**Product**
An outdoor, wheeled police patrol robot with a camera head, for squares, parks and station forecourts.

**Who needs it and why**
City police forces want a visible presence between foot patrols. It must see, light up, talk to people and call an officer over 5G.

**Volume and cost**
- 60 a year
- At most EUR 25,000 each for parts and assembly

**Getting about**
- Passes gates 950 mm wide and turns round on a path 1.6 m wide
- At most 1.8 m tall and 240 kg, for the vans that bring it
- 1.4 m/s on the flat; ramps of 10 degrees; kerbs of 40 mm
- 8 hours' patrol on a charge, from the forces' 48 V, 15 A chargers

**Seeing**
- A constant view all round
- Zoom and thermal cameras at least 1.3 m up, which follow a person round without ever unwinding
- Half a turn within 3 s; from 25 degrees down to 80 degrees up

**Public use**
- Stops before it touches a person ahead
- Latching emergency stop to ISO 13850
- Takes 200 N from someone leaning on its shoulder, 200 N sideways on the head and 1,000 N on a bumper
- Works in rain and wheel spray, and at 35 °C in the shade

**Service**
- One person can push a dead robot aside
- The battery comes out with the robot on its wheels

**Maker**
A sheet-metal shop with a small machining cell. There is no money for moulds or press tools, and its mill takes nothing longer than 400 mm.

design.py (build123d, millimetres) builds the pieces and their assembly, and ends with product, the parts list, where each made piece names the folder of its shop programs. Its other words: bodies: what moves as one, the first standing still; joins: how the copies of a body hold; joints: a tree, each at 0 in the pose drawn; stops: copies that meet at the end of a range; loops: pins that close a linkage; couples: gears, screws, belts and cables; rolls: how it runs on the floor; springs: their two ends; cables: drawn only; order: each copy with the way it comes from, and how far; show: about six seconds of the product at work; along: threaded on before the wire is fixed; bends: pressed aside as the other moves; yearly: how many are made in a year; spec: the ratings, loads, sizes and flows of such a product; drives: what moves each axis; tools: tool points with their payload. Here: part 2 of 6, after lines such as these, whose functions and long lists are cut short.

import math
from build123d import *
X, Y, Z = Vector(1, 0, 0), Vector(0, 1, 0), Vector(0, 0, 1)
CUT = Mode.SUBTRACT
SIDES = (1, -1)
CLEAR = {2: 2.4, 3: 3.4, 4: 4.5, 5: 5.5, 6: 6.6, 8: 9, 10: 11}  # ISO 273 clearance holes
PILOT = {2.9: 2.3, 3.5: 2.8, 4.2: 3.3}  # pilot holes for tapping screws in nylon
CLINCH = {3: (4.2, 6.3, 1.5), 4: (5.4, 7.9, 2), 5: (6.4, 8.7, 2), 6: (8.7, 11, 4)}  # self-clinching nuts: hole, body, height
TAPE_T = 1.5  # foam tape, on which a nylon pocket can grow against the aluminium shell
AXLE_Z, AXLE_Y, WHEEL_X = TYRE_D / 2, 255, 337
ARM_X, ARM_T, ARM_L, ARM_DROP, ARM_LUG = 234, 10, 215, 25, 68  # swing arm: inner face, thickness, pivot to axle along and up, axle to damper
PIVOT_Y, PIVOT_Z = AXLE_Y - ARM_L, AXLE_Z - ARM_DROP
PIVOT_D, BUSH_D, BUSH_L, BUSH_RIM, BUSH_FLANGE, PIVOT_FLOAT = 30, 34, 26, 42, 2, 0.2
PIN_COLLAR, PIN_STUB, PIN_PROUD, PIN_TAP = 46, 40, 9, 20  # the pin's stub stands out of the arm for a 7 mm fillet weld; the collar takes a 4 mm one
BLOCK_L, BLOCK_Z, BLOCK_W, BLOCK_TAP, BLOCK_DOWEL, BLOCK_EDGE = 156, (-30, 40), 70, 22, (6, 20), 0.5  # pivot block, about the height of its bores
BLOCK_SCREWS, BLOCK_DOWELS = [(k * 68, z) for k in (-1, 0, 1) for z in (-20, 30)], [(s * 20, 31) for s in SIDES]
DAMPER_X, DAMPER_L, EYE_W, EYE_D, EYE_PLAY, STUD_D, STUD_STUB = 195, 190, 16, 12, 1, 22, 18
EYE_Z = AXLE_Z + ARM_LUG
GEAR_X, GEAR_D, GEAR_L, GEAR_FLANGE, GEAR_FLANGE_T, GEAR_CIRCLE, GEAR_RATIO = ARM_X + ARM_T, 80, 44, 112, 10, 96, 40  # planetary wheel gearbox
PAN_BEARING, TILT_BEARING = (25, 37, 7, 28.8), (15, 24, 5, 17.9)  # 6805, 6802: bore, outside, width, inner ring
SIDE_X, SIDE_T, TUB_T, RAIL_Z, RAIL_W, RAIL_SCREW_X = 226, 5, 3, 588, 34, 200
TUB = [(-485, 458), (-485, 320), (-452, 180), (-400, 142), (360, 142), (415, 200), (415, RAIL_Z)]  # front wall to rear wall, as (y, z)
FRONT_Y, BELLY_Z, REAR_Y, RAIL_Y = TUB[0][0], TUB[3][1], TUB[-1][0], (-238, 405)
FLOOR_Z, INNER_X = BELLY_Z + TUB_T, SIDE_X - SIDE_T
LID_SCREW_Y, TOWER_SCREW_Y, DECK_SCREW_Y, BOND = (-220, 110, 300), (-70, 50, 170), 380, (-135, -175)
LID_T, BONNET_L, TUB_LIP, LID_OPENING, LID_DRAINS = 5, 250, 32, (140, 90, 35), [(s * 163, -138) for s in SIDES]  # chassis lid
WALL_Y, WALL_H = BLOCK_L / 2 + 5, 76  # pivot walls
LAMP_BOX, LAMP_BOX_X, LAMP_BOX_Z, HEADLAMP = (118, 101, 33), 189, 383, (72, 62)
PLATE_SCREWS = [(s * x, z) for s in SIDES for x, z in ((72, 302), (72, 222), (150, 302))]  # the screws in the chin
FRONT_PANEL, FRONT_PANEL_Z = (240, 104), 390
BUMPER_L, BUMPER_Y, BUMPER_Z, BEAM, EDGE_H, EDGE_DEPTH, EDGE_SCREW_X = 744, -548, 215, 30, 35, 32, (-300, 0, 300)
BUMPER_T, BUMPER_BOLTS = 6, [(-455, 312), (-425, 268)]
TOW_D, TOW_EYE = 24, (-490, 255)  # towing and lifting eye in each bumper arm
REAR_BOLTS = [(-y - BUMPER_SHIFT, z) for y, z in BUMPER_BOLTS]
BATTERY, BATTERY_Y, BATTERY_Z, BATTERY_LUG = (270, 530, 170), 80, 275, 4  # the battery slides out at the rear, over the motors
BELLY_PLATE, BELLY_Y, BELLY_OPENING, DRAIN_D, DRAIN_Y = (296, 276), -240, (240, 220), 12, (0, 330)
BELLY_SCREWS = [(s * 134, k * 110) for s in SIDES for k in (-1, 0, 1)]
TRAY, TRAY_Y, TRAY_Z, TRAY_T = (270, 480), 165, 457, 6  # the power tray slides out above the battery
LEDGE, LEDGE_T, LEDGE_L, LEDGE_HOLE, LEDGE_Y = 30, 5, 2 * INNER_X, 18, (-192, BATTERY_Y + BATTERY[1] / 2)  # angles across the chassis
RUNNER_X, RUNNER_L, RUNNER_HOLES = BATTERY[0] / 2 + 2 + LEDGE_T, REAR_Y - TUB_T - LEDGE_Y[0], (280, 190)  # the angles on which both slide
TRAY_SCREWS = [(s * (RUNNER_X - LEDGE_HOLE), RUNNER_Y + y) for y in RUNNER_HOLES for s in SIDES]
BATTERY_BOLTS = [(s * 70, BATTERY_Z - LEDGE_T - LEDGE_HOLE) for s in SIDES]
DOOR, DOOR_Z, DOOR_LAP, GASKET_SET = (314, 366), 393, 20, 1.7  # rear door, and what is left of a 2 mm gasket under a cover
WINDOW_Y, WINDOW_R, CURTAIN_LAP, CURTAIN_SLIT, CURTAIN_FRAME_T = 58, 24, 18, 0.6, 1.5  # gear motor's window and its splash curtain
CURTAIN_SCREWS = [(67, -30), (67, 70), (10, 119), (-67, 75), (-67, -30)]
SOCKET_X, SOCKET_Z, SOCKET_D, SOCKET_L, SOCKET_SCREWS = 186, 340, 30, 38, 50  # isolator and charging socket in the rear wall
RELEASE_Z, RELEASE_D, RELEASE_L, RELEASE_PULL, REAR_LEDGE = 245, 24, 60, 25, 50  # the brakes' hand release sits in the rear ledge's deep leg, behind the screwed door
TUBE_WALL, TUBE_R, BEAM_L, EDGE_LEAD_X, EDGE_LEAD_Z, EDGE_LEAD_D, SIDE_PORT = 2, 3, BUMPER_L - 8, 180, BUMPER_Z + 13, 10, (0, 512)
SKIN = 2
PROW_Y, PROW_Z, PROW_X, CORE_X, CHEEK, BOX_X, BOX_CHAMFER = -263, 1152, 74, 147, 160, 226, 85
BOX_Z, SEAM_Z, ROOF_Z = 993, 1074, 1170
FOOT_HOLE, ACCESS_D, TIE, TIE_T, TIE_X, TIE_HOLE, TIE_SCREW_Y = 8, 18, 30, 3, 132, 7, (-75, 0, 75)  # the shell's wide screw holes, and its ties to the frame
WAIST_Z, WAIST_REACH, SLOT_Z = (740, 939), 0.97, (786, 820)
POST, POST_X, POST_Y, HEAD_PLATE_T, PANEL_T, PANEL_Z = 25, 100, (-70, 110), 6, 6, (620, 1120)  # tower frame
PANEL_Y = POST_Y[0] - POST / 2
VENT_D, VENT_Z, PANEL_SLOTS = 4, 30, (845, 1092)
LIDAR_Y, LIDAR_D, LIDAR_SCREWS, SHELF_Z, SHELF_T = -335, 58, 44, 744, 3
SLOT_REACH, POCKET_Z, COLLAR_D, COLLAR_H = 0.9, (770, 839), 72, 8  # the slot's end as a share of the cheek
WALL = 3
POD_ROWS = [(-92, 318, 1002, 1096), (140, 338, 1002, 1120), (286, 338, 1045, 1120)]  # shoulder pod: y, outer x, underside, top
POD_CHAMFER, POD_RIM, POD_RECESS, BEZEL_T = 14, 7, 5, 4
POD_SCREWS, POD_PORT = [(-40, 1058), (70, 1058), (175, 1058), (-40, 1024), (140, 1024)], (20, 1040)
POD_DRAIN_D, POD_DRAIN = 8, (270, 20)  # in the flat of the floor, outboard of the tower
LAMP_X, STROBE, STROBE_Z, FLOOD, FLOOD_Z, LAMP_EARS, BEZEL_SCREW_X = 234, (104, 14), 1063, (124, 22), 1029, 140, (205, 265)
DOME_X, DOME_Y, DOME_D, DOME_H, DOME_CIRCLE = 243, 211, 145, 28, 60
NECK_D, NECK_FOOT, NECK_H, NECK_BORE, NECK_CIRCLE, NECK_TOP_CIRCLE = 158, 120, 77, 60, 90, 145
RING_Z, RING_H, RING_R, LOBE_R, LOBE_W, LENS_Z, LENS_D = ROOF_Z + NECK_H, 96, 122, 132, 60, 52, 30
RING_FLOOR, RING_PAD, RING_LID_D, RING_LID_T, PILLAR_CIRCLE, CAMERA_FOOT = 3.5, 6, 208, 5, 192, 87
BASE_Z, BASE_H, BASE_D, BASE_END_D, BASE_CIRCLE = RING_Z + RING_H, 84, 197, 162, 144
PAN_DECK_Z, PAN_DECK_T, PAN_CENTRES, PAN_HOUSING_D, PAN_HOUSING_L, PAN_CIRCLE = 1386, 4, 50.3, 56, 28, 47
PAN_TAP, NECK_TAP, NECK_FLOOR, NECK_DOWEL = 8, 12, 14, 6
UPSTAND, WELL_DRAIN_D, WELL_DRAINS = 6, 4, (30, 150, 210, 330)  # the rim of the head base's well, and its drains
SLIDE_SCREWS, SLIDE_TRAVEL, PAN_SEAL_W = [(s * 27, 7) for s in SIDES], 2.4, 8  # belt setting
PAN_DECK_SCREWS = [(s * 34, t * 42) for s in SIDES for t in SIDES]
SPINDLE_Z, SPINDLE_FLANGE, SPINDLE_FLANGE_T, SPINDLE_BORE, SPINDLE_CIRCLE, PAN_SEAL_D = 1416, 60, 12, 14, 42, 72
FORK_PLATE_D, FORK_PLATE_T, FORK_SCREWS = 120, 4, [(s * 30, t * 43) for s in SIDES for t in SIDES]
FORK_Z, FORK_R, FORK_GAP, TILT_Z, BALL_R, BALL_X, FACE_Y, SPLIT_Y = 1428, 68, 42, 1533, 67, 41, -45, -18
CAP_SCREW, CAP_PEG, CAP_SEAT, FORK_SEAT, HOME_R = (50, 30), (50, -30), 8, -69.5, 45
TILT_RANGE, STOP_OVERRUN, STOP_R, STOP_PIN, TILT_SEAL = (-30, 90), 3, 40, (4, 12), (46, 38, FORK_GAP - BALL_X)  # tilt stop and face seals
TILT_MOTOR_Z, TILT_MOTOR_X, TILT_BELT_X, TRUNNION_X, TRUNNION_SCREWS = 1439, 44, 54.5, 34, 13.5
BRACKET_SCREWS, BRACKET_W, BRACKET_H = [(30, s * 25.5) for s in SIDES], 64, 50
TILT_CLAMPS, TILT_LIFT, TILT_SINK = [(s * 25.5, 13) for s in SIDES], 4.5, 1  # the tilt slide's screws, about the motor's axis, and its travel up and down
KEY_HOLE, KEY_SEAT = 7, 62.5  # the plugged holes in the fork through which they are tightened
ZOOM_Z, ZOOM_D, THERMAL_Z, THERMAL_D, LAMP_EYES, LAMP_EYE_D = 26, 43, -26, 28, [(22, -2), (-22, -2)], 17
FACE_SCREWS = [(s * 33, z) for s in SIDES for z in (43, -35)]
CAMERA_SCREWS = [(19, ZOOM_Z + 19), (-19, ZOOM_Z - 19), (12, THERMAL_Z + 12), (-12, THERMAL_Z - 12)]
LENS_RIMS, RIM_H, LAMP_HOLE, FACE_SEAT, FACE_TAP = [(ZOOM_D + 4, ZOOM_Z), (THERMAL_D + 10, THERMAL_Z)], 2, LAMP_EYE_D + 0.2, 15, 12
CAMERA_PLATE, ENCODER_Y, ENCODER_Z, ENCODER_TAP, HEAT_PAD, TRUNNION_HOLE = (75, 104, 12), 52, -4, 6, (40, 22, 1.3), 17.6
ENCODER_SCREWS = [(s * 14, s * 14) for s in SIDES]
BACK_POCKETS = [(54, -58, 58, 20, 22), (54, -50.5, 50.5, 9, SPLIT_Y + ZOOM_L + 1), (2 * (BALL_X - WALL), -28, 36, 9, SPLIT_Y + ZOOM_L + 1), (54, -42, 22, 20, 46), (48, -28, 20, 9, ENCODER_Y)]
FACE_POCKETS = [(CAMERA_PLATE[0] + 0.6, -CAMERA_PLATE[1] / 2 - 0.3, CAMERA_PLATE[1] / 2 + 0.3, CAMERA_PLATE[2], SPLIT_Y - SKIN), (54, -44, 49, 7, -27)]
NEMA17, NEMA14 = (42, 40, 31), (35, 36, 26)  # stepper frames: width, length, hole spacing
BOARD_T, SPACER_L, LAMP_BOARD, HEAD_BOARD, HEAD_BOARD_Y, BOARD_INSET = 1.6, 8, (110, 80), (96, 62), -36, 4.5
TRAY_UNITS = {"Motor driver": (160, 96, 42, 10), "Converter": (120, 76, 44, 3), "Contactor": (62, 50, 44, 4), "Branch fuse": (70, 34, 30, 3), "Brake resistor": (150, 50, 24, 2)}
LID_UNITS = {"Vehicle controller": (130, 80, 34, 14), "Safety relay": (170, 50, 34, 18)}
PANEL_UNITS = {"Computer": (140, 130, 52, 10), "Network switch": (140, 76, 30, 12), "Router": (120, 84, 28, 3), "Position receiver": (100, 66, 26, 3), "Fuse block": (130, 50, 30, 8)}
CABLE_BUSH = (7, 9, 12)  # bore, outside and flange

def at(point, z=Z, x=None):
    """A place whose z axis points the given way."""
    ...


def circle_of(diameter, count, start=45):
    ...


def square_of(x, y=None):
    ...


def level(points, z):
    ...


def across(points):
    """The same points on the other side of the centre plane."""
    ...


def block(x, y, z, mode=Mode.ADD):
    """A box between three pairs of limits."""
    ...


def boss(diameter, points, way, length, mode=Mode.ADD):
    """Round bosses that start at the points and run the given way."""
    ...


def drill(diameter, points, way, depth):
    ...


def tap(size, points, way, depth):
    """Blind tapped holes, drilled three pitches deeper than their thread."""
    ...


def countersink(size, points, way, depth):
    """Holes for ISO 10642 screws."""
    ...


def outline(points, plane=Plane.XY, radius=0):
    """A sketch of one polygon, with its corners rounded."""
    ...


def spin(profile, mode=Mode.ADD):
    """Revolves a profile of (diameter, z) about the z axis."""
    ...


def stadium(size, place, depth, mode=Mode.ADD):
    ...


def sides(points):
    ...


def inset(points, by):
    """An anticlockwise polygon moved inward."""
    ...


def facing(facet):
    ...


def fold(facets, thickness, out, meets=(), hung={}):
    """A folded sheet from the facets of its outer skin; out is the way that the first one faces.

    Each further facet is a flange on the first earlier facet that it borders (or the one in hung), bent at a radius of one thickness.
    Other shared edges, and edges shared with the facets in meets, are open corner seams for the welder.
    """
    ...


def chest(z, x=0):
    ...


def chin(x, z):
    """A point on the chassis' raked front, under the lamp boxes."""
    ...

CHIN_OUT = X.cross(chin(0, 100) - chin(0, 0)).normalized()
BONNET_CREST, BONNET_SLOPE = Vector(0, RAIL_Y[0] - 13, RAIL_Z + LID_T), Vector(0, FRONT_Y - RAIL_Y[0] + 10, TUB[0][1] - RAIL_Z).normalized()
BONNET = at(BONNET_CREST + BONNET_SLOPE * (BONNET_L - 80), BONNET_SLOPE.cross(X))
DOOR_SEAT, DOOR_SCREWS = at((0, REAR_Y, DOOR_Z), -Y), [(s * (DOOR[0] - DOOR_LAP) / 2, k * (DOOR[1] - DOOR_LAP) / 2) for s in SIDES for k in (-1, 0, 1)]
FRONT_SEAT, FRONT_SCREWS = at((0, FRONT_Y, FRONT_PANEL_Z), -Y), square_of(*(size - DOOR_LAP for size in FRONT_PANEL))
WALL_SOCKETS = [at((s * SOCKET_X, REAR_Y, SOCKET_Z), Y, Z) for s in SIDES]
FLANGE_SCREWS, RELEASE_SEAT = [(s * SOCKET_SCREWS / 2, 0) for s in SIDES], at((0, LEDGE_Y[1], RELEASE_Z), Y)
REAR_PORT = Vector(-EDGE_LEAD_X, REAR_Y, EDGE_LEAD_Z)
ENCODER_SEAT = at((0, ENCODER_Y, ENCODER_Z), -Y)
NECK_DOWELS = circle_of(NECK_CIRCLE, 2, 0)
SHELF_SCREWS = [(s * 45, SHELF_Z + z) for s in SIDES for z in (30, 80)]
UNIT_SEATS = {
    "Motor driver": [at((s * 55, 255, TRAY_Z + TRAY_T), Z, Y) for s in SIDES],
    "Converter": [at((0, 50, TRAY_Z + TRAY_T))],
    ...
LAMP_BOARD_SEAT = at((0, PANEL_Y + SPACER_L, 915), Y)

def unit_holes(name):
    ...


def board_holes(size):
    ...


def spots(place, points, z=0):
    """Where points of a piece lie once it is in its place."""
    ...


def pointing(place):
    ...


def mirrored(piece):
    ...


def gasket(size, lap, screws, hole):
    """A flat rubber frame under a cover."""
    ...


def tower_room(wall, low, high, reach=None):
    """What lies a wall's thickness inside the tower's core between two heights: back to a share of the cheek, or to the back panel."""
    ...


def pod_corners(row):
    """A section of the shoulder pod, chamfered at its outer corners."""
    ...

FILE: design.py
def pod_facets():
    """The hood (top, outer side and rear) and the floor with the wall that lies against the tower."""
    front, middle, rear = map(pod_corners, POD_ROWS)
    strips = lambda k: [[a[k], a[k + 1], b[k + 1], b[k]] for a, b in ((front, middle), (middle, rear))]
    return [*strips(4), *strips(3), *strips(2), rear], [[front[0], middle[0], rear[0], rear[5], middle[5], front[5]], *strips(0), *strips(1)]


POD_Y, POD_FLOOR, POD_TOP = POD_ROWS[0][0], POD_ROWS[0][2], POD_ROWS[-1][3]
BEZEL_Y, BEZEL_SCREW_Y = POD_Y + POD_RECESS, POD_Y + 18
DOME_SCREWS = spots(Pos(DOME_X, DOME_Y), circle_of(DOME_CIRCLE, 3, 90), POD_TOP)


def make_left_shoulder():
    """A shoulder pod: lamps in front, an antenna on top."""
    hood, floor = pod_facets()
    with BuildPart() as part:
        add(fold(hood, SKIN, Z, floor, hung={3: 1, 4: 2, 5: 3, 6: 1}))
        drill(CLEAR[4], DOME_SCREWS, -Z, SKIN)
        drill(14, [(DOME_X, DOME_Y, POD_TOP)], -Z, SKIN)
    return part.part


def make_right_shoulder():
    return mirrored(make_left_shoulder())


def make_left_shoulder_floor():
    """Closes a shoulder pod from below and is screwed to the flank."""
    hood, floor = pod_facets()
    slope = Plane(floor[2][0], z_dir=facing([Vector(p) for p in floor[2]]))
    with BuildPart() as part:
        add(fold(floor, SKIN, -X, hood, hung={2: 0, 3: 1, 4: 2}))
        drill(CLINCH[5][0], [(CORE_X, y, z) for y, z in POD_SCREWS], X, SKIN)
        drill(24, [(CORE_X, *POD_PORT)], X, SKIN)
        drill(3.8, [(x, BEZEL_SCREW_Y, POD_FLOOR) for x in BEZEL_SCREW_X], Z, SKIN)
        drill(12, [slope.intersect(Axis(p, Z)) - slope.z_dir * 2 * SKIN for p in DOME_SCREWS], slope.z_dir, 4 * SKIN)  # driver access
        drill(POD_DRAIN_D, [(*POD_DRAIN, POD_FLOOR)], Z, SKIN)
    return part.part


def make_right_shoulder_floor():
    return mirrored(make_left_shoulder_floor())


def make_left_bezel():
    """The rim and recessed lamp panel of a shoulder pod."""
    behind, floor = BEZEL_Y + BEZEL_T, POD_FLOOR + SKIN
    ears = [(LAMP_X + s * LAMP_EARS / 2, behind, z) for s in SIDES for z in (STROBE_Z, FLOOD_Z)]
    section = lambda by: outline(inset([(x, z) for x, _, z in pod_corners(POD_ROWS[0])], by), Plane.XZ.offset(-POD_Y), 2.5)
    with BuildPart() as part:
        extrude(section(SKIN + 0.3), -POD_RECESS - BEZEL_T)
        extrude(section(POD_RIM), -POD_RECESS, mode=CUT)
        for size, z in ((STROBE, STROBE_Z), (FLOOD, FLOOD_Z), ((98, 2.4), STROBE_Z + 12)):
            stadium((size[0] + 0.6, size[1] + 0.6), at((LAMP_X, BEZEL_Y, z), Y), BEZEL_T, CUT)
        boss(7.5, ears, Y, 8)
        drill(PILOT[2.9], ears, Y, 8)
        for x in BEZEL_SCREW_X:  # lugs
            block((x - 6, x + 6), (behind, BEZEL_SCREW_Y + 6), (floor, floor + 10))
        drill(PILOT[3.5], [(x, BEZEL_SCREW_Y, floor) for x in BEZEL_SCREW_X], Z, 10)
    return part.part


def make_right_bezel():
    return mirrored(make_left_bezel())


# ---------------------------------------------------------------- neck, ring and head

NECK_ROUND = 30
NECK_INSIDE = [(NECK_TOP_CIRCLE - 13, NECK_H), (NECK_TOP_CIRCLE - 13, 40), (NECK_FOOT - 14, NECK_FLOOR), (NECK_BORE, NECK_FLOOR), (NECK_BORE, 0)]
NECK_CURVE_Z = math.sqrt(NECK_ROUND**2 - (NECK_ROUND - (NECK_D - NECK_FOOT) / 2) ** 2)


def make_neck():
    """The turned neck; the head's cables run through it."""
    with BuildPart() as part:
        with BuildSketch(Plane.XZ):
            with BuildLine():
                Polyline((NECK_D / 2, NECK_CURVE_Z), (NECK_D / 2, NECK_H), *[(d / 2, z) for d, z in NECK_INSIDE], (NECK_FOOT / 2, 0))
                RadiusArc((NECK_FOOT / 2, 0), (NECK_D / 2, NECK_CURVE_Z), -NECK_ROUND)
            make_face()
        revolve(axis=Axis.Z)
        drill(6, level(circle_of(NECK_CIRCLE, 4), 0), Z, NECK_FLOOR)
        drill(NECK_DOWEL, level(NECK_DOWELS, 0), Z, NECK_FLOOR)
        tap(5, level(circle_of(NECK_TOP_CIRCLE, 6, 0), NECK_H), -Z, NECK_TAP)
    return part.part


LOBES = [Rot(0, 0, 60 * k) for k in range(6)]


def make_camera_ring():
    """Six camera lobes on a drum, with a stepped border round the panels between them."""
    floor, pillars = RING_FLOOR, circle_of(PILLAR_CIRCLE, 3, 0)
    with BuildPart() as part:
        spin([(0, 0), (2 * RING_R - 8, 0), (2 * RING_R, 6), (2 * RING_R, RING_H - 12), (2 * RING_R - 24, RING_H - 2), (0, RING_H - 2)])
        for width, reach, top in ((LOBE_W + 12, LOBE_R - 5, RING_H - 1), (LOBE_W, LOBE_R, RING_H)):
            side = [(0, 0), (-reach + 3, 0), (-reach, 3), (-reach, top - 10), (-reach + 16, top), (0, top)]
            extrude([face for turn in LOBES for face in (turn * outline(side, Plane.YZ.offset(-width / 2))).faces()], width)
        spin([(0, floor), (2 * RING_R - 10, floor), (2 * RING_R - 5, 7), (2 * RING_R - 5, RING_H - 13.5), (2 * RING_R - 22, RING_H - 7.5), (RING_LID_D - 8, RING_H - 7.5), (RING_LID_D - 8, RING_H - RING_LID_T),
              (RING_LID_D + 0.8, RING_H - RING_LID_T), (RING_LID_D + 0.8, RING_H), (0, RING_H)], CUT)
        core = [(-RING_LID_D / 2, floor), (4 - LOBE_R, floor), (WALL - LOBE_R, 5), (WALL - LOBE_R, RING_H - 12), (-LOBE_R + 12, RING_H - 7.5), (-RING_LID_D / 2, RING_H - 7.5)]
        extrude([face for turn in LOBES for face in (turn * outline(core, Plane.YZ.offset(WALL - LOBE_W / 2))).faces()], LOBE_W - 2 * WALL, mode=CUT)
        for turn in LOBES:
            way = pointing(turn * at((0, 0, 0), Y))
            boss(LENS_D + 5, spots(turn, [(0, 2 - LOBE_R)], LENS_Z), way, 2.5)
            drill(LENS_D + 0.3, spots(turn, [(0, -LOBE_R)], LENS_Z), way, 2)
            drill(LENS_D - 6, spots(turn, [(0, -LOBE_R)], LENS_Z), way, 18)
        boss(PILLAR_CIRCLE + 14, [(0, 0, 0)], Z, RING_PAD)  # leads the head's load from the pillars to the neck
        feet = [p for turn in LOBES for p in spots(turn, [(s * 10, -CAMERA_FOOT) for s in SIDES], floor)]
        boss(9, feet, Z, LENS_Z - 18 - floor)
        drill(PILOT[2.9], [p + Z * (LENS_Z - 18 - floor) for p in feet], -Z, 10)
        boss(14, level(pillars, floor), Z, RING_H - RING_LID_T - floor)
        drill(CLEAR[5], level(pillars, 0), Z, RING_H)
        drill(10, level(pillars, 0), Z, 6)
        drill(CLEAR[5], level(circle_of(NECK_TOP_CIRCLE, 6, 0), 0), Z, RING_PAD)
        drill(NECK_TOP_CIRCLE - 17, [(0, 0, 0)], Z, RING_PAD)
    return part.part


def make_head_base():
    """The chamfered drum that houses the pan drive. An upstand inside the fork's skirt turns the rain away, and four pipes drain the well behind it."""
    deck, shelf = PAN_DECK_Z + PAN_DECK_T - BASE_Z, SPINDLE_Z - SPINDLE_FLANGE_T - BASE_Z
    well, top = FORK_PLATE_D + 5, BASE_H + UPSTAND
    inlet, outlet = Vector(well / 2 - 4, 0, shelf + 8), Vector(BASE_END_D / 2 + 9, 0, 5)
    drains = [(inlet.rotate(Axis.Z, turn), (outlet - inlet).rotate(Axis.Z, turn)) for turn in WELL_DRAINS]
    with BuildPart() as room:
        spin([(0, 0), (BASE_END_D - 9, 0), (BASE_END_D - 9, 4), (BASE_D - 7, 25), (BASE_D - 7, BASE_H - 24), (BASE_END_D - 2, BASE_H - 5), (well + 7, BASE_H - 4), (well + 7, shelf), (0, shelf)])
        for start, way in drains:
            boss(WELL_DRAIN_D + 4, [start], way, way.length, CUT)
    with BuildPart() as part:
        spin([(0, 0), (BASE_END_D - 4, 0), (BASE_END_D, 3), (BASE_D, 24), (BASE_D, BASE_H - 22), (BASE_END_D + 2, BASE_H - 1), (well + 5, BASE_H), (well + 5, top), (0, top)])
        add(room.part, mode=CUT)
        spin([(0, top), (well, top), (well, shelf + 5), (PAN_SEAL_D + 7, shelf + 6.5), (PAN_SEAL_D + 7, shelf + PAN_SEAL_W), (PAN_SEAL_D + 0.1, shelf + PAN_SEAL_W), (PAN_SEAL_D + 0.1, shelf), (0, shelf)], CUT)
        for start, way in drains:
            drill(WELL_DRAIN_D, [start], way, way.length)
        boss(12, level(circle_of(BASE_CIRCLE, 4), 0), Z, 14)
        for turn in range(45, 360, 90):  # webs from the screw bosses to the wall
            extrude(Rot(0, 0, turn) * outline([(BASE_CIRCLE / 2, 0), (BASE_END_D / 2 - 3, 0), (BASE_END_D / 2 + 7, 14), (BASE_CIRCLE / 2, 14)], Plane.XZ), 4, both=True)
        drill(PILOT[4.2], level(circle_of(BASE_CIRCLE, 4), 0), Z, 12.5)
        boss(10, level(PAN_DECK_SCREWS, deck), Z, shelf - deck)
        drill(PILOT[3.5], level(PAN_DECK_SCREWS, deck), Z, 11)
        drill(6, [(0, -HOME_R, shelf)], Z, PAN_SEAL_W)
    return part.part


def fork_slot(grow):
    """The U between the fork's arms, seen from the front."""
    with BuildSketch(Plane.XZ) as slot:
        Circle(BALL_R + 2 + grow)
        Rectangle(2 * (FORK_GAP + grow), 200, mode=Mode.INTERSECT)
    return slot.sketch


def bearing_half(side, way):
    """Half of a tilt bearing's seat, and the pads for the cap's screw and peg; way is -1 in the fork and 1 in a cap."""
    _, outside, width, _ = TILT_BEARING
    block((side * FORK_GAP, side * (FORK_GAP + width + 2.5)), (-17, 17), (0, way * 17))
    for x, y in (CAP_SCREW, CAP_PEG):
        block((side * FORK_GAP, side * (x + 4.5)), (y - 4.5, y + 4.5), (0, CAP_SEAT if way > 0 else -12))
    drill(outside, [(side * FORK_GAP, 0, 0)], X * side, width + 0.6)
    drill(outside - 3, [(side * FORK_GAP, 0, 0)], X * side, width + 2.5)


def stop_groove(way):
    """The closed arc in the belt arm's cheek whose ends stop the capsule's pin, just beyond the tilt's range; way is -1 in the fork and 1 in the cap."""
    play = 0.5
    over = STOP_OVERRUN - math.degrees(play / STOP_R)
    for width, depth, mode in ((STOP_PIN[0] + 6, WALL + 2, Mode.ADD), (STOP_PIN[0] + 2 * play, WALL, CUT)):
        with BuildSketch(Plane.YZ.offset(FORK_GAP)) as sketch:
            with BuildLine(mode=Mode.PRIVATE):
                arc = CenterArc((0, 0), STOP_R, -TILT_RANGE[1] - over, TILT_RANGE[1] - TILT_RANGE[0] + 2 * over)
            SlotArc(arc, width)
            with Locations((0, way * FORK_R / 2)):
                Rectangle(2 * FORK_R, FORK_R, mode=Mode.INTERSECT)
        extrude(sketch.sketch, depth, dir=X, mode=mode)


def make_fork():
    """The turning fork, about the tilt axis; the belt runs in one arm and the cable in the other."""
    foot, plate = FORK_Z - TILT_Z, SPINDLE_Z + FORK_PLATE_T - TILT_Z
    keys = [(KEY_SEAT - SKIN, y, TILT_MOTOR_Z + z - TILT_Z) for y, z in TILT_CLAMPS]
    with BuildPart() as room:
        spin([(0, foot), (2 * FORK_R - 1, foot), (2 * (FORK_R - WALL), -45), (2 * (FORK_R - WALL), 0), (0, 0)])
        extrude(fork_slot(WALL), 80, both=True, mode=CUT)
        boss(KEY_HOLE + 7, keys, X, 20, CUT)
    with BuildPart() as part:
        spin([(0, foot), (2 * FORK_R + 10, foot), (2 * FORK_R + 10, foot + 5), (2 * FORK_R + 4, foot + 6), (2 * FORK_R + 4, foot + 7.5), (2 * FORK_R + 6, foot + 7.5), (2 * FORK_R, -45), (2 * FORK_R, 0), (0, 0)])
        add(room.part, mode=CUT)
        boss(11, level(FORK_SCREWS, plate), Z, 56)
        extrude(fork_slot(0), 80, both=True, mode=CUT)
        drill(CLEAR[4], level(FORK_SCREWS, plate), Z, 56)  # screwed down from under the capsule
        drill(7.6, level(FORK_SCREWS, FORK_SEAT), Z, 12)
        for side in SIDES:
            bearing_half(side, -1)
            drill(PILOT[2.9], [(side * CAP_SCREW[0], CAP_SCREW[1], 0)], -Z, 10)
            drill(4.2, [(side * CAP_PEG[0], CAP_PEG[1], 0)], -Z, 7)
        stop_groove(-1)
        drill(6, [(-FORK_GAP, 0, -HOME_R)], -X, WALL)
        drill(KEY_HOLE, keys, X, SKIN)
        drill(KEY_HOLE + 3.4, [(KEY_SEAT, y, z) for _, y, z in keys], X, 10)
        drill(KEY_HOLE + 3.4, keys, -X, WALL)
    return part.part


def arm_cap():
    """The domed top of a fork arm, which clamps the tilt bearing: a peg locates it in front, and a screw holds it from outside at the rear"""
    with BuildPart() as room:
        Sphere(FORK_R - WALL, rotation=(0, 90, 0))
        block((FORK_GAP + WALL, FORK_R), (-FORK_R, FORK_R), (0, FORK_R), Mode.INTERSECT)
        boss(8.6, level([CAP_SCREW], 0), Z, FORK_R, CUT)
    with BuildPart() as part:
        Sphere(FORK_R, rotation=(90, 0, 180))
        block((FORK_GAP, FORK_R + 1), (-FORK_R, FORK_R), (0, FORK_R), Mode.INTERSECT)
        chamfer(part.faces().sort_by(Axis.Z)[0].edges().filter_by(GeomType.CIRCLE), 0.8)
        add(room.part, mode=CUT)
        bearing_half(1, 1)
        drill(3.2, level([CAP_SCREW], 0), Z, CAP_SEAT)
        drill(6, level([CAP_SCREW], CAP_SEAT), Z, FORK_R)
        boss(4, level([CAP_PEG], 0), -Z, 6)
    return part.part


def make_fork_cap():
    """The cap over the tilt belt."""
    with BuildPart() as part:
        add(arm_cap())
        stop_groove(1)
    return part.part


def make_cable_cap():
    """The cap over the capsule's cable and plug."""
    return mirrored(arm_cap())


def capsule_half(start, end, pockets):
    """The tilting ball between two planes, flattened at its sides and pocketed from the seam."""
    with BuildPart() as half:
        Sphere(BALL_R, rotation=(0, 90, 0))
        block((-BALL_X, BALL_X), (start, end), (-BALL_R - 1, BALL_R + 1), Mode.INTERSECT)
        for width, low, high, radius, floor in pockets:
            with BuildSketch(Plane.XZ.offset(-SPLIT_Y)) as pocket, Locations((0, (low + high) / 2)):
                RectangleRounded(width, high - low, radius)
            extrude(pocket.sketch, SPLIT_Y - floor, mode=CUT)
    return half.part


def make_capsule_face():
    """The front of the capsule: two camera windows, two infrared lamps and a light sensor's eye. It cools the lamps and balances the back."""
    front = FACE_Y - RIM_H
    with BuildPart() as part:
        add(capsule_half(FACE_Y, SPLIT_Y, FACE_POCKETS))
        for (rim, z), window in zip(LENS_RIMS, (ZOOM_D, THERMAL_D)):
            boss(rim, [(0, front, z)], Y, RIM_H)
            drill(window + 0.3, [(0, front, z)], Y, RIM_H)
            drill(window - 4, [(0, front, z)], Y, SPLIT_Y - front)
        drill(LAMP_HOLE, [(x, front, z) for x, z in LAMP_EYES], Y, SPLIT_Y - front)
        drill(5, [(0, front, LAMP_EYES[0][1])], Y, SPLIT_Y - front)
        drill(CLEAR[3], [(x, front, z) for x, z in FACE_SCREWS], Y, SPLIT_Y - front)
        drill(6.4, [(x, front, z) for x, z in FACE_SCREWS], Y, SPLIT_Y - FACE_SEAT - front)
    return part.part


def make_capsule_back():
    """The rear of the capsule, which carries the trunnions and the stop pin. It is the heat sink of the video encoder and, through their plate and a pad, of both cameras."""
    with BuildPart() as part:
        add(capsule_half(SPLIT_Y, BALL_R + 1, BACK_POCKETS))
        tap(3, [(x, SPLIT_Y, z) for x, z in FACE_SCREWS], Y, FACE_TAP)
        tap(3, spots(ENCODER_SEAT, ENCODER_SCREWS), Y, ENCODER_TAP)
        for side in SIDES:
            drill(TRUNNION_HOLE, [(side * BALL_X, 0, 0)], -X * side, WALL)
            countersink(3, [(side * BALL_X, 0, s * TRUNNION_SCREWS) for s in SIDES], -X * side, WALL)
        drill(6.1, [(-BALL_X, 0, -HOME_R)], X, 2)
        drill(STOP_PIN[0] + 0.1, [(FORK_GAP + WALL - 0.5, STOP_R, 0)], -X, STOP_PIN[1])
    return part.part


def turned(profile):
    with BuildPart() as part:
        spin(profile)
    return part.part


def ring_profile(outside, inside, length, edge=0.4):
    return [(outside - 2 * edge, 0), (outside, edge), (outside, length - edge), (outside - 2 * edge, length), (inside + 2 * edge, length), (inside, length - edge), (inside, edge), (inside + 2 * edge, 0)]


def make_ring_lid():
    """The plate between camera ring and head base"""
    with BuildPart() as part:
        boss(RING_LID_D, [(0, 0, 0)], Z, RING_LID_T)
        drill(5, level(circle_of(PILLAR_CIRCLE, 3, 0), 0), Z, RING_LID_T)
        drill(CLEAR[4], level(circle_of(BASE_CIRCLE, 4), 0), Z, RING_LID_T)
        drill(3, level([(s * 9, 0) for s in SIDES] + [(x, y + HEAD_BOARD_Y) for x, y in board_holes(HEAD_BOARD)], 0), Z, RING_LID_T)
        drill(CABLE_BUSH[1], [(0, 0, 0)], Z, RING_LID_T)
        drill(20, [(s * 50, 12, 0) for s in SIDES], Z, RING_LID_T)
    return part.part


def make_pan_deck():
    """The plate that carries the pan bearings, notched for the motor"""
    half = [(41, -50), (41, 52), (33, 65), (20, 65), (20, 29)]
    with BuildPart() as part:
        extrude(outline(half + across(half)[::-1], radius=3), PAN_DECK_T)
        drill(33, [(0, 0, 0)], Z, PAN_DECK_T)
        countersink(3, level(circle_of(PAN_CIRCLE, 4), PAN_DECK_T), -Z, PAN_DECK_T)
        drill(4, level(PAN_DECK_SCREWS, 0), Z, PAN_DECK_T)
        drill(3, [(x, y + PAN_CENTRES, 0) for x, y in SLIDE_SCREWS], Z, PAN_DECK_T)
    return part.part


def make_motor_slide():
    """Carries the pan motor under the deck, and slides in its slots to tighten the belt"""
    half = [(21, -20.5), (21, -2), (33, 1), (33, 13), (21, 21)]
    with BuildPart() as part:
        extrude(outline(half + across(half)[::-1], radius=2), SKIN)
        drill(22.4, [(0, 0, 0)], Z, SKIN)  # NEMA 17 pilot and holes
        drill(CLEAR[3], level(square_of(NEMA17[2]), 0), Z, SKIN)
        for point in level(SLIDE_SCREWS, 0):
            stadium((CLEAR[3] + SLIDE_TRAVEL, CLEAR[3]), at(point, Z, Y), SKIN, CUT)
    return part.part


PAN_HOUSING = [(PAN_HOUSING_D - 1, 0), (PAN_HOUSING_D, 0.5), (PAN_HOUSING_D, PAN_HOUSING_L - 0.5), (PAN_HOUSING_D - 1, PAN_HOUSING_L), (PAN_BEARING[1] + 1, PAN_HOUSING_L),
               (PAN_BEARING[1], PAN_HOUSING_L - 0.5), (PAN_BEARING[1], 3), (34, 3), (34, 0)]  # seats two 6805 bearings
PAN_SPACER, PAN_INNER_SPACER = (ring_profile(outside, inside, PAN_HOUSING_L - 3 - 2 * PAN_BEARING[2], 0.3) for outside, inside in ((PAN_BEARING[1] - 0.2, 33), (28.6, PAN_BEARING[0] + 0.2)))
PAN_LOW_Z = PAN_DECK_Z - PAN_HOUSING_L + 3
SPINDLE_L, CLIP_T = SPINDLE_Z - PAN_LOW_Z + 5, 1.2
SPINDLE = [(24, 0), (25, 0.5), (25, 3.5), (23.9, 3.5), (23.9, 5), (25, 5), (25, SPINDLE_L - SPINDLE_FLANGE_T), (SPINDLE_FLANGE - 2, SPINDLE_L - SPINDLE_FLANGE_T), (SPINDLE_FLANGE, SPINDLE_L - SPINDLE_FLANGE_T + 1),
           (SPINDLE_FLANGE, SPINDLE_L), (SPINDLE_BORE, SPINDLE_L), (SPINDLE_BORE, 0)]  # groove for a DIN 471 ring
DRIVE_TRUNNION, CABLE_TRUNNION = ([(35, 0), (35, 4), (17.5, 4), (17.5, 8.5), (15, 8.5), (15, length - 0.5), (14, length), (9, length), (9, 0)] for length in (25, 15))  # 6802 seats


def make_pan_housing():
    with BuildPart() as part:
        spin(PAN_HOUSING)
        tap(3, level(circle_of(PAN_CIRCLE, 4), PAN_HOUSING_L), -Z, PAN_TAP)
    return part.part


def make_pan_spacer():
    return turned(PAN_SPACER)


def make_pan_inner_spacer():
    """Leads the press's force from one inner ring to the other, past the balls"""
    return turned(PAN_INNER_SPACER)


def make_pan_spindle():
    with BuildPart() as part:
        spin(SPINDLE)
        drill(4, level(circle_of(SPINDLE_CIRCLE, 4), SPINDLE_L), -Z, SPINDLE_FLANGE_T)
    return part.part


def trunnion(profile):
    with BuildPart() as part:
        spin(profile)
        drill(3, [(s * TRUNNION_SCREWS, 0, 0) for s in SIDES], Z, 4)
    return part.part


def make_drive_trunnion():
    return trunnion(DRIVE_TRUNNION)


def make_cable_trunnion():
    return trunnion(CABLE_TRUNNION)


def make_fork_plate():
    """The fork's floor, on the pan spindle"""
    with BuildPart() as part:
        boss(FORK_PLATE_D, [(0, 0, 0)], Z, FORK_PLATE_T)
        drill(CABLE_BUSH[1], [(0, 0, 0)], Z, FORK_PLATE_T)
        countersink(4, level(circle_of(SPINDLE_CIRCLE, 4), FORK_PLATE_T), -Z, FORK_PLATE_T)
        drill(CLINCH[4][0], level(FORK_SCREWS, 0), Z, FORK_PLATE_T)
        drill(CLINCH[3][0], level(BRACKET_SCREWS, 0), Z, FORK_PLATE_T)
    return part.part


def make_motor_bracket():
    """A bridge over the tilt motor, which guides it up and down and takes its slide's screws"""
    axis, outer, inner = TILT_MOTOR_Z - SPINDLE_Z - FORK_PLATE_T, BRACKET_W / 2, NEMA14[0] / 2 + 0.5
    half = [(inner, axis + inner + TILT_LIFT), (inner, 0), (outer, 0), (outer, BRACKET_H)]
    feet = [[(x, s * y, 0) for x, y in ((TILT_MOTOR_X, inner), (TILT_MOTOR_X, outer), (23, outer), (23, inner))] for s in SIDES]
    with BuildPart() as part:
        add(fold([[(TILT_MOTOR_X, y, z) for y, z in half + across(half)[::-1]], *feet], SKIN, X))
        drill(CLINCH[3][0], [(TILT_MOTOR_X, y, axis + z) for y, z in TILT_CLAMPS], -X, SKIN)
        drill(CLEAR[3], level(BRACKET_SCREWS, 0), Z, SKIN)
    return part.part


def make_tilt_slide():
    """Carries the tilt motor in two slots. Raised, it gives the belt 9 mm of slack; a rod down the open arm presses its tab to tighten the belt"""
    w, wing, (near, far, top) = NEMA14[0] / 2, BRACKET_W / 2 - 1, (16, 28, 31)
    plate = [(w, -w), (w, 0), (wing, 2), (wing, 20), (far, 22), (far, top), (near, top), (near, 20), (-wing, 20), (-wing, 2), (-w, 0), (-w, -w)]
    with BuildPart() as part:
        add(fold([level(plate, 0), [(near, top, 0), (far, top, 0), (far, top, 13), (near, top, 13)]], SKIN, -Z))
        drill(22.4, [(0, 0, 0)], Z, SKIN)  # NEMA 14 pilot and holes
        drill(CLEAR[3], level(square_of(NEMA14[2]), 0), Z, SKIN)
        for x, y in TILT_CLAMPS:
            stadium((CLEAR[3] + TILT_LIFT + TILT_SINK, CLEAR[3]), at((x, y + (TILT_SINK - TILT_LIFT) / 2, 0), Z, Y), SKIN, CUT)
    return part.part


def make_camera_plate():
    """Holds both cameras, and leads their heat into the capsule's halves, between which it is clamped"""
    with BuildPart() as part:
        with BuildSketch():
            RectangleRounded(*CAMERA_PLATE)
        extrude(amount=SKIN)
        drill(ZOOM_D - 4, [(0, ZOOM_Z, 0)], Z, SKIN)
        drill(THERMAL_D - 4, [(0, THERMAL_Z, 0)], Z, SKIN)
        drill(7, level(LAMP_EYES, 0), Z, SKIN)
        drill(CLEAR[2], level(CAMERA_SCREWS, 0), Z, SKIN)
        drill(CLEAR[3], level(FACE_SCREWS, 0), Z, SKIN)
    return part.part


def board_blank(size):
    with BuildPart() as part:
        with BuildSketch():
            Rectangle(*size)
            with Locations(*board_holes(size)):
                Circle(1.6, mode=CUT)
        extrude(amount=BOARD_T)
    return part.part


def make_lamp_board():
    """Switches the lamps, and feeds the side displays"""
    return board_blank(LAMP_BOARD)


def make_head_board():
    """Drives the pan and tilt steppers"""
    return board_blank(HEAD_BOARD)

# ---------------------------------------------------------------- chassis


def make_tub():
    """Front lip, front wall, chin, belly and rear wall in one folded strip, welded between the side plates."""
    run = [*TUB, TUB[0], tuple(Vector(0, *TUB[0]) - BONNET_SLOPE * TUB_LIP)[1:]]
    strips = [[(-INNER_X, *a), (INNER_X, *a), (INNER_X, *b), (-INNER_X, *b)] for a, b in zip(run, run[1:])]
    with BuildPart() as part:
        add(fold([strips[k] for k in (3, 2, 1, 0, 7, 4, 5)], TUB_T, -Z))
        extrude(outline(square_of(*BELLY_OPENING), Plane((0, BELLY_Y, BELLY_Z)), 8), TUB_T, mode=CUT)
        drill(CLINCH[6][0], spots(Pos(0, BELLY_Y), BELLY_SCREWS, BELLY_Z), Z, TUB_T)
        drill(DRAIN_D, [(0, y, BELLY_Z) for y in DRAIN_Y], Z, TUB_T)
        for place, cover, screws in ((DOOR_SEAT, DOOR, DOOR_SCREWS), (FRONT_SEAT * Pos(0, 0, -TUB_T), FRONT_PANEL, FRONT_SCREWS)):
            extrude(outline(square_of(*(size - 2 * DOOR_LAP for size in cover)), Plane(place), 10), TUB_T, mode=CUT)
            drill(CLINCH[5][0], spots(place, screws), -Y, TUB_T)
        for side in SIDES:
            drill(14, [(side * LAMP_BOX_X, FRONT_Y, LAMP_BOX_Z)], Y, TUB_T)
            drill(CLEAR[4], [(side * (LAMP_BOX_X + dx), FRONT_Y, LAMP_BOX_Z + dz) for dx, dz in ((0, 20), (0, -20))], Y, TUB_T)
        for place in WALL_SOCKETS:
            drill(SOCKET_D + 0.5, [place.position], -Y, TUB_T)
            drill(CLEAR[4], spots(place, FLANGE_SCREWS), -Y, TUB_T)
        drill(CLINCH[5][0], [chin(x, z) for x, z in PLATE_SCREWS], -CHIN_OUT, TUB_T)
        drill(14, [chin(EDGE_LEAD_X, EDGE_LEAD_Z)], -CHIN_OUT, TUB_T)  # for the safety edges' leads
        drill(14, [REAR_PORT], -Y, TUB_T)
    return part.part


def cover(size, screws, hole):
    with BuildPart() as part:
        extrude(outline(square_of(*size), radius=8), TUB_T)
        drill(hole, level(screws, 0), Z, TUB_T)
    return part.part


def make_belly_plate():
    """Opens on the front motors and dampers, and has a drain"""
    with BuildPart() as part:
        add(cover(BELLY_PLATE, BELLY_SCREWS, CLEAR[6]))
        drill(DRAIN_D, [(0, 0, 0)], Z, TUB_T)
    return part.part


def make_front_panel():
    """The panel between the headlamps; it opens on their plugs and the front dampers' upper nuts."""
    return cover(FRONT_PANEL, FRONT_SCREWS, CLEAR[5])


def make_rear_door():
    """Opens on the battery, the power tray, the fuses and the brakes' hand release"""
    return cover(DOOR, DOOR_SCREWS, CLEAR[5])


def make_door_gasket():
    return gasket(DOOR, DOOR_LAP, DOOR_SCREWS, CLEAR[5])


# A gear motor's window about its axle; the first coordinate points toward the arm's pivot.
WINDOW = [(WINDOW_Y, FLOOR_Z + 3 - AXLE_Z), (WINDOW_Y, ARM_LUG + 42), (-20, ARM_LUG + 42), (-WINDOW_Y, ARM_LUG + 4), (-WINDOW_Y, FLOOR_Z + 3 - AXLE_Z)]
CURTAIN = [(y, max(z, BELLY_Z + 1 - AXLE_Z)) for y, z in inset(WINDOW, -CURTAIN_LAP)]


def make_splash_curtain():
    """Slit rubber over a window, which gearbox and stud fold aside as the arm swings; each slit ends in a hole against tearing"""
    with BuildPart() as part:
        extrude(outline(CURTAIN, radius=8), SKIN / 2, both=True)
        for d, y, turns, reach in ((GEAR_D, 0, (0, 55, 125, 180, -55, -90, -125), 54), (STUD_D, ARM_LUG, (0, 45, 90, 135, 180), 38)):
            drill(d + 0.4, [(0, y, -SKIN)], Z, 2 * SKIN)
            with Locations(*[Pos(0, y) * Rot(0, 0, turn) * Pos(reach / 2, 0) for turn in turns]):
                Box(reach, CURTAIN_SLIT, SKIN, mode=CUT)
            drill(3, [(Pos(0, y) * Rot(0, 0, turn) * Pos(reach, 0, -SKIN)).position for turn in turns], Z, 2 * SKIN)
        block((-CURTAIN_SLIT / 2, CURTAIN_SLIT / 2), (0, ARM_LUG), (-SKIN, SKIN), CUT)
        drill(CLEAR[4], level(CURTAIN_SCREWS, -SKIN), Z, 2 * SKIN)
    return part.part


def make_curtain_frame():
    """Clamps a splash curtain on three sides; the fourth lets water out"""
    with BuildPart() as part:
        extrude(outline(CURTAIN, radius=8), CURTAIN_FRAME_T / 2, both=True)
        extrude(outline([(y, z - 2 * WINDOW_R * (z < 0)) for y, z in WINDOW], radius=WINDOW_R), CURTAIN_FRAME_T, both=True, mode=CUT)
        drill(CLEAR[4], level(CURTAIN_SCREWS, -SKIN), Z, 2 * SKIN)
    return part.part


def make_left_side_plate():
    """The chassis side, with a window for each gear motor, the pivot block's holes, and a rail on top that is tapped after welding."""
    wall = [(SIDE_X, y, z) for y, z in [*TUB, (RAIL_Y[0] - 10, RAIL_Z)]]
    rail = [(SIDE_X, RAIL_Y[0], RAIL_Z), (SIDE_X, RAIL_Y[1], RAIL_Z), (SIDE_X - RAIL_W, RAIL_Y[1], RAIL_Z), (SIDE_X - RAIL_W, RAIL_Y[0], RAIL_Z)]
    with BuildPart() as part:
        add(fold([wall, rail], SIDE_T, X))
        for s in SIDES:
            extrude(outline([(s * (AXLE_Y - y), AXLE_Z + z) for y, z in WINDOW], Plane.YZ.offset(INNER_X), WINDOW_R), SIDE_T, mode=CUT)
            drill(4, [(SIDE_X, s * (AXLE_Y - y), AXLE_Z + z) for y, z in CURTAIN_SCREWS], -X, SIDE_T)
            drill(PIN_COLLAR + 3, [(SIDE_X, s * PIVOT_Y, PIVOT_Z)], -X, SIDE_T)
            drill(STUD_STUB + 0.2, [(SIDE_X, s * AXLE_Y, EYE_Z + DAMPER_L)], -X, SIDE_T)
        drill(20, [(SIDE_X, *SIDE_PORT)], -X, SIDE_T)  # for the leads of the skirt's sensors and lamps
        drill(CLEAR[8], [(SIDE_X, y, PIVOT_Z + z) for y, z in BLOCK_SCREWS], -X, SIDE_T)
        drill(BLOCK_DOWEL[0] + 0.2, [(SIDE_X, y, PIVOT_Z + z) for y, z in BLOCK_DOWELS], -X, SIDE_T)
        drill(CLEAR[8], [(SIDE_X, y, z) for y, z in BUMPER_BOLTS + REAR_BOLTS], -X, SIDE_T)
        drill(5, [(RAIL_SCREW_X, y, RAIL_Z) for y in (*LID_SCREW_Y, *TOWER_SCREW_Y, DECK_SCREW_Y)], -Z, SIDE_T)
    return part.part


def make_right_side_plate():
    return mirrored(make_left_side_plate())


def make_pivot_wall():
    """Ties the side plates together beside the pivot blocks; its clipped corners clear the floor's welds and let water pass"""
    half = [(INNER_X - 12, 0), (INNER_X, 12), (INNER_X, WALL_H)]
    with BuildPart() as part:
        extrude(outline(half + across(half)[::-1]), TUB_T / 2, both=True)
    return part.part


def make_pivot_block():
    """Both pivots of one side, bored in one set-up, then dowelled and screwed to the inside of the coated side plate"""
    bores = [(s * PIVOT_Y, 0) for s in SIDES]
    with BuildPart() as part:
        block((-BLOCK_L / 2, BLOCK_L / 2), BLOCK_Z, (-BLOCK_W, 0))
        drill(BUSH_D, level(bores, 0), -Z, BLOCK_W)
        chamfer(part.edges().filter_by(GeomType.CIRCLE), BLOCK_EDGE)
        tap(8, level(BLOCK_SCREWS, 0), -Z, BLOCK_TAP)
        drill(BLOCK_DOWEL[0], level(BLOCK_DOWELS, 0), -Z, BLOCK_DOWEL[1] - SIDE_T)
    return part.part


def angle_bar(leg, wall, length, long_leg=None):
    extrude(outline([(0, 0), (long_leg or leg, 0), (long_leg or leg, wall), (wall, wall), (wall, leg), (0, leg)]), length / 2, both=True)


def make_ledge():
    """An angle across the chassis that carries two runners; the battery's nose lies under the upper one"""
    with BuildPart() as part:
        angle_bar(LEDGE, LEDGE_T, LEDGE_L)
    return part.part


RELEASE_DROP = BATTERY_Z - LEDGE_T - RELEASE_Z


def make_rear_ledge():
    """Carries the lower runners behind; the battery and the brakes' hand release are screwed to it"""
    with BuildPart() as part:
        angle_bar(LEDGE, LEDGE_T, LEDGE_L, REAR_LEDGE)
        drill(6, [(LEDGE_HOLE, 0, x) for x, _ in BATTERY_BOLTS], Y, LEDGE_T)
        drill(RELEASE_D + 0.5, [(RELEASE_DROP, 0, 0)], Y, LEDGE_T)
        drill(4, [(RELEASE_DROP, 0, x) for x, _ in FLANGE_SCREWS], Y, LEDGE_T)
    return part.part


def make_runner():
    """An angle along the chassis, on which the battery or the power tray slides"""
    with BuildPart() as part:
        angle_bar(LEDGE, LEDGE_T, RUNNER_L)
        drill(5, [(LEDGE_HOLE, 0, s * y) for y in RUNNER_HOLES for s in SIDES], Y, LEDGE_T)
    return part.part


def make_lamp_box():
    """The black box round a headlamp."""
    w, h, d = LAMP_BOX[0] / 2, LAMP_BOX[1] / 2, LAMP_BOX[2]
    face = [(-w, -h, d), (w, -h, d), (w, h, d), (-w, h, d)]
    with BuildPart() as part:
        add(fold([face, *([a, b, (*b[:2], 0), (*a[:2], 0)] for a, b in sides(face))], SKIN, Z))
        with BuildSketch(Plane.XY.offset(d)):
            RectangleRounded(HEADLAMP[0] + 1, HEADLAMP[1] + 1, 5)
        extrude(amount=-SKIN, mode=CUT)
    return part.part


def square_tube(size):
    RectangleRounded(size, size, TUBE_R)
    RectangleRounded(size - 2 * TUBE_WALL, size - 2 * TUBE_WALL, TUBE_R - TUBE_WALL, mode=CUT)


def make_bumper_beam():
    with BuildPart() as part:
        with BuildSketch(Plane.YZ):
            square_tube(BEAM)
        extrude(amount=BEAM_L / 2, both=True)
        drill(CLEAR[5], [(x, -BEAM / 2, 0) for x in EDGE_SCREW_X], Y, TUBE_WALL)
        drill(EDGE_LEAD_D, [(x, BEAM / 2, 0) for x in EDGE_SCREW_X], -Y, TUBE_WALL)  # for the screws' heads
        drill(EDGE_LEAD_D, [(EDGE_LEAD_X, BEAM / 2, 0)], -Y, BEAM)
    return part.part


def make_bumper_arm():
    y, (upper, lower) = BUMPER_Y + BEAM / 2, BUMPER_BOLTS
    with BuildPart() as part:
        extrude(outline([(y, BUMPER_Z - 12), (lower[0] + 18, lower[1] - 18), (upper[0] + 16, upper[1] + 18), (upper[0] - 20, upper[1] + 18), (y, BUMPER_Z + 12)], radius=2), BUMPER_T)
        drill(CLEAR[8], level(BUMPER_BOLTS, 0), Z, BUMPER_T)
        drill(TOW_D, level([TOW_EYE], 0), Z, BUMPER_T)
    return part.part


def make_power_tray():
    """A drawer over the battery that carries drivers, contactors, branch fuse, converter and brake resistor"""
    with BuildPart() as part:
        with BuildSketch(), Locations((0, TRAY_Y)):
            RectangleRounded(*TRAY, 8)
        extrude(amount=TRAY_T)
        drill(CLEAR[6], level(TRAY_SCREWS, 0), Z, TRAY_T)
        for name in TRAY_UNITS:
            for place in UNIT_SEATS[name]:
                drill(4, [(p.X, p.Y, 0) for p in spots(place, unit_holes(name))], Z, TRAY_T)
    return part.part


def lid_opening(grow, z):
    width, length, y = LID_OPENING
    return outline(square_of(width + 2 * grow, length + 2 * grow), Plane((0, y, z)), 20 + grow)


def make_edge_trim():
    """Guards the cables in the lid's opening, and keeps water on the lid out of it."""
    with BuildPart() as part:
        for grow, z, height in ((1, -2, 2), (0, 0, LID_T), (5, LID_T, 6)):
            extrude(lid_opening(grow, z), height)
        extrude(lid_opening(-2.5, -2), LID_T + 8, mode=CUT)
    return part.part


def make_chassis_lid():
    """Closes the chassis, folded down over its nose, and is the foot of the tower frame"""
    span = lambda a, b: [a + X * SIDE_X, b + X * SIDE_X, b - X * SIDE_X, a - X * SIDE_X]
    crest = BONNET_CREST - Z * RAIL_Z
    with BuildPart() as part:
        add(fold([span(crest, Vector(0, REAR_Y, LID_T)), span(crest, crest + BONNET_SLOPE * BONNET_L)], LID_T, Z))
        drill(20, [BONNET.position - Z * RAIL_Z], -pointing(BONNET), LID_T)
        countersink(5, [(s * RAIL_SCREW_X, y, LID_T) for s in SIDES for y in LID_SCREW_Y], -Z, LID_T)
        drill(CLEAR[6], [(s * RAIL_SCREW_X, y, 0) for s in SIDES for y in (*TOWER_SCREW_Y, DECK_SCREW_Y)], Z, LID_T)
        drill(8, level(LID_DRAINS, 0), Z, LID_T)
        drill(4, [(*BOND, 0), *((p.X, p.Y, 0) for name in LID_UNITS for p in spots(UNIT_SEATS[name][0], unit_holes(name)))], Z, LID_T)
        extrude(lid_opening(0, 0), LID_T, mode=CUT)
    return part.part


POST_L = ROOF_Z - SKIN - HEAD_PLATE_T - RAIL_Z - LID_T


def make_post():
    """An upright of the tower frame"""
    with BuildPart() as part:
        with BuildSketch():
            square_tube(POST)
        extrude(amount=POST_L)
        drill(VENT_D, [(0, POST / 2, VENT_Z)], -Y, TUBE_WALL)
    return part.part


TIE_L, TIE_NUTS = POST_Y[1] - POST_Y[0] + POST, [(TIE_X - POST_X - POST / 2, 0, y) for y in TIE_SCREW_Y]


def make_frame_tie():
    """Braces a front and a rear post, and is screwed to the flank's lip, so that shell and roof move as one"""
    with BuildPart() as part:
        angle_bar(TIE, TIE_T, TIE_L)
        drill(CLINCH[5][0], TIE_NUTS, Y, TIE_T)
    return part.part


def make_head_plate():
    """The top of the tower frame"""
    with BuildPart() as part:
        with BuildSketch():
            RectangleRounded(2 * POST_X + POST + 12, POST_Y[1] - POST_Y[0] + POST + 12, 6)
        extrude(amount=HEAD_PLATE_T)
        drill(NECK_BORE, [(0, 0, 0)], Z, HEAD_PLATE_T)
        drill(CLEAR[6], level(circle_of(NECK_CIRCLE, 4), 0), Z, HEAD_PLATE_T)
        drill(NECK_DOWEL + 0.3, level(NECK_DOWELS, 0), Z, HEAD_PLATE_T)
    return part.part


def make_equipment_panel():
    """Braces the front posts and carries the tower's electronics on both faces"""
    with BuildPart() as part:
        extrude(outline([(-POST_X - 5, PANEL_Z[0]), (POST_X + 5, PANEL_Z[0]), (POST_X + 5, PANEL_Z[1]), (-POST_X - 5, PANEL_Z[1])], radius=4), PANEL_T)
        for name in PANEL_UNITS:
            drill(4, [(p.X, p.Z, 0) for p in spots(UNIT_SEATS[name][0], unit_holes(name))], Z, PANEL_T)
        drill(3, [(p.X, p.Z, 0) for p in spots(LAMP_BOARD_SEAT, board_holes(LAMP_BOARD))], Z, PANEL_T)
        drill(5, level(SHELF_SCREWS, 0), Z, PANEL_T)
        for z in PANEL_SLOTS:
            stadium((70, 26), at((0, z, 0)), PANEL_T, CUT)
    return part.part


def make_lidar_shelf():
    """A shelf with stiffening lips, which holds the lidar behind the waist slot"""
    rear, front, top = PANEL_Y - PANEL_T, LIDAR_Y - 45, SHELF_Z + 88
    floor = [(-62, front, SHELF_Z), (62, front, SHELF_Z), (62, rear, SHELF_Z), (-62, rear, SHELF_Z)]
    lips = [[(x, front + 12, SHELF_Z), (x, rear - 12, SHELF_Z), (x, rear - 12, SHELF_Z + 20), (x, front + 12, SHELF_Z + 20)] for x in (-62, 62)]
    with BuildPart() as part:
        add(fold([floor, [floor[2], floor[3], (-62, rear, top), (62, rear, top)], *lips], SHELF_T, -Z))
        drill(CLEAR[5], [(x, rear, z) for x, z in SHELF_SCREWS], -Y, SHELF_T)
        drill(CLEAR[4], [(x, LIDAR_Y + y, SHELF_Z) for x, y in square_of(LIDAR_SCREWS)], Z, SHELF_T)
    return part.part


def make_lidar_screen():
    """The closed black pocket behind the waist slot, bonded into the prow. Its floor falls to the slot, and the lidar's head stands through a collar in it."""
    floor, (low, high), back = SLOT_Z[0], POCKET_Z, SKIN + TAPE_T
    with BuildPart() as room:
        add(tower_room(back + WALL, floor, high - WALL, 1))
        add(tower_room(-WALL, floor, SLOT_Z[1] + 2, SLOT_REACH - 0.02))
        split(bisect_by=Plane(chest(floor) + Y * 8, z_dir=Z.rotate(Axis.X, 1.5)))
        boss(COLLAR_D + 6, [(0, LIDAR_Y, floor - WALL)], Z, COLLAR_H, CUT)
    with BuildPart() as part:
        add(tower_room(back, low, high, 1))
        add(room.part, mode=CUT)
        add(tower_room(back + WALL, low, floor - WALL, 1), mode=CUT)
        drill(COLLAR_D, [(0, LIDAR_Y, floor - WALL)], Z, COLLAR_H)
    return part.part


def make_screen_tape():
    """Lies between the lidar's pocket and the prow, all round the slot"""
    low, high = POCKET_Z
    with BuildPart() as part:
        add(tower_room(SKIN, low, high))
        add(tower_room(SKIN + TAPE_T, low - 1, high + 1), mode=CUT)
        add(tower_room(-WALL, low - 1, high + 1, SLOT_REACH + 0.03), mode=Mode.INTERSECT)
        add(tower_room(-WALL, SLOT_Z[0] - 2, SLOT_Z[1] + 2, SLOT_REACH - 0.02), mode=CUT)
    return part.part


# ---------------------------------------------------------------- one corner: swing arm, drive and wheel

PIN_X, PIN_L = INNER_X - BLOCK_W - BUSH_FLANGE - PIVOT_FLOAT / 2, BLOCK_W + 2 * BUSH_FLANGE + PIVOT_FLOAT
PIN_SEAT, PIN_END = ARM_X - PIN_X, GEAR_X + PIN_PROUD - PIN_X
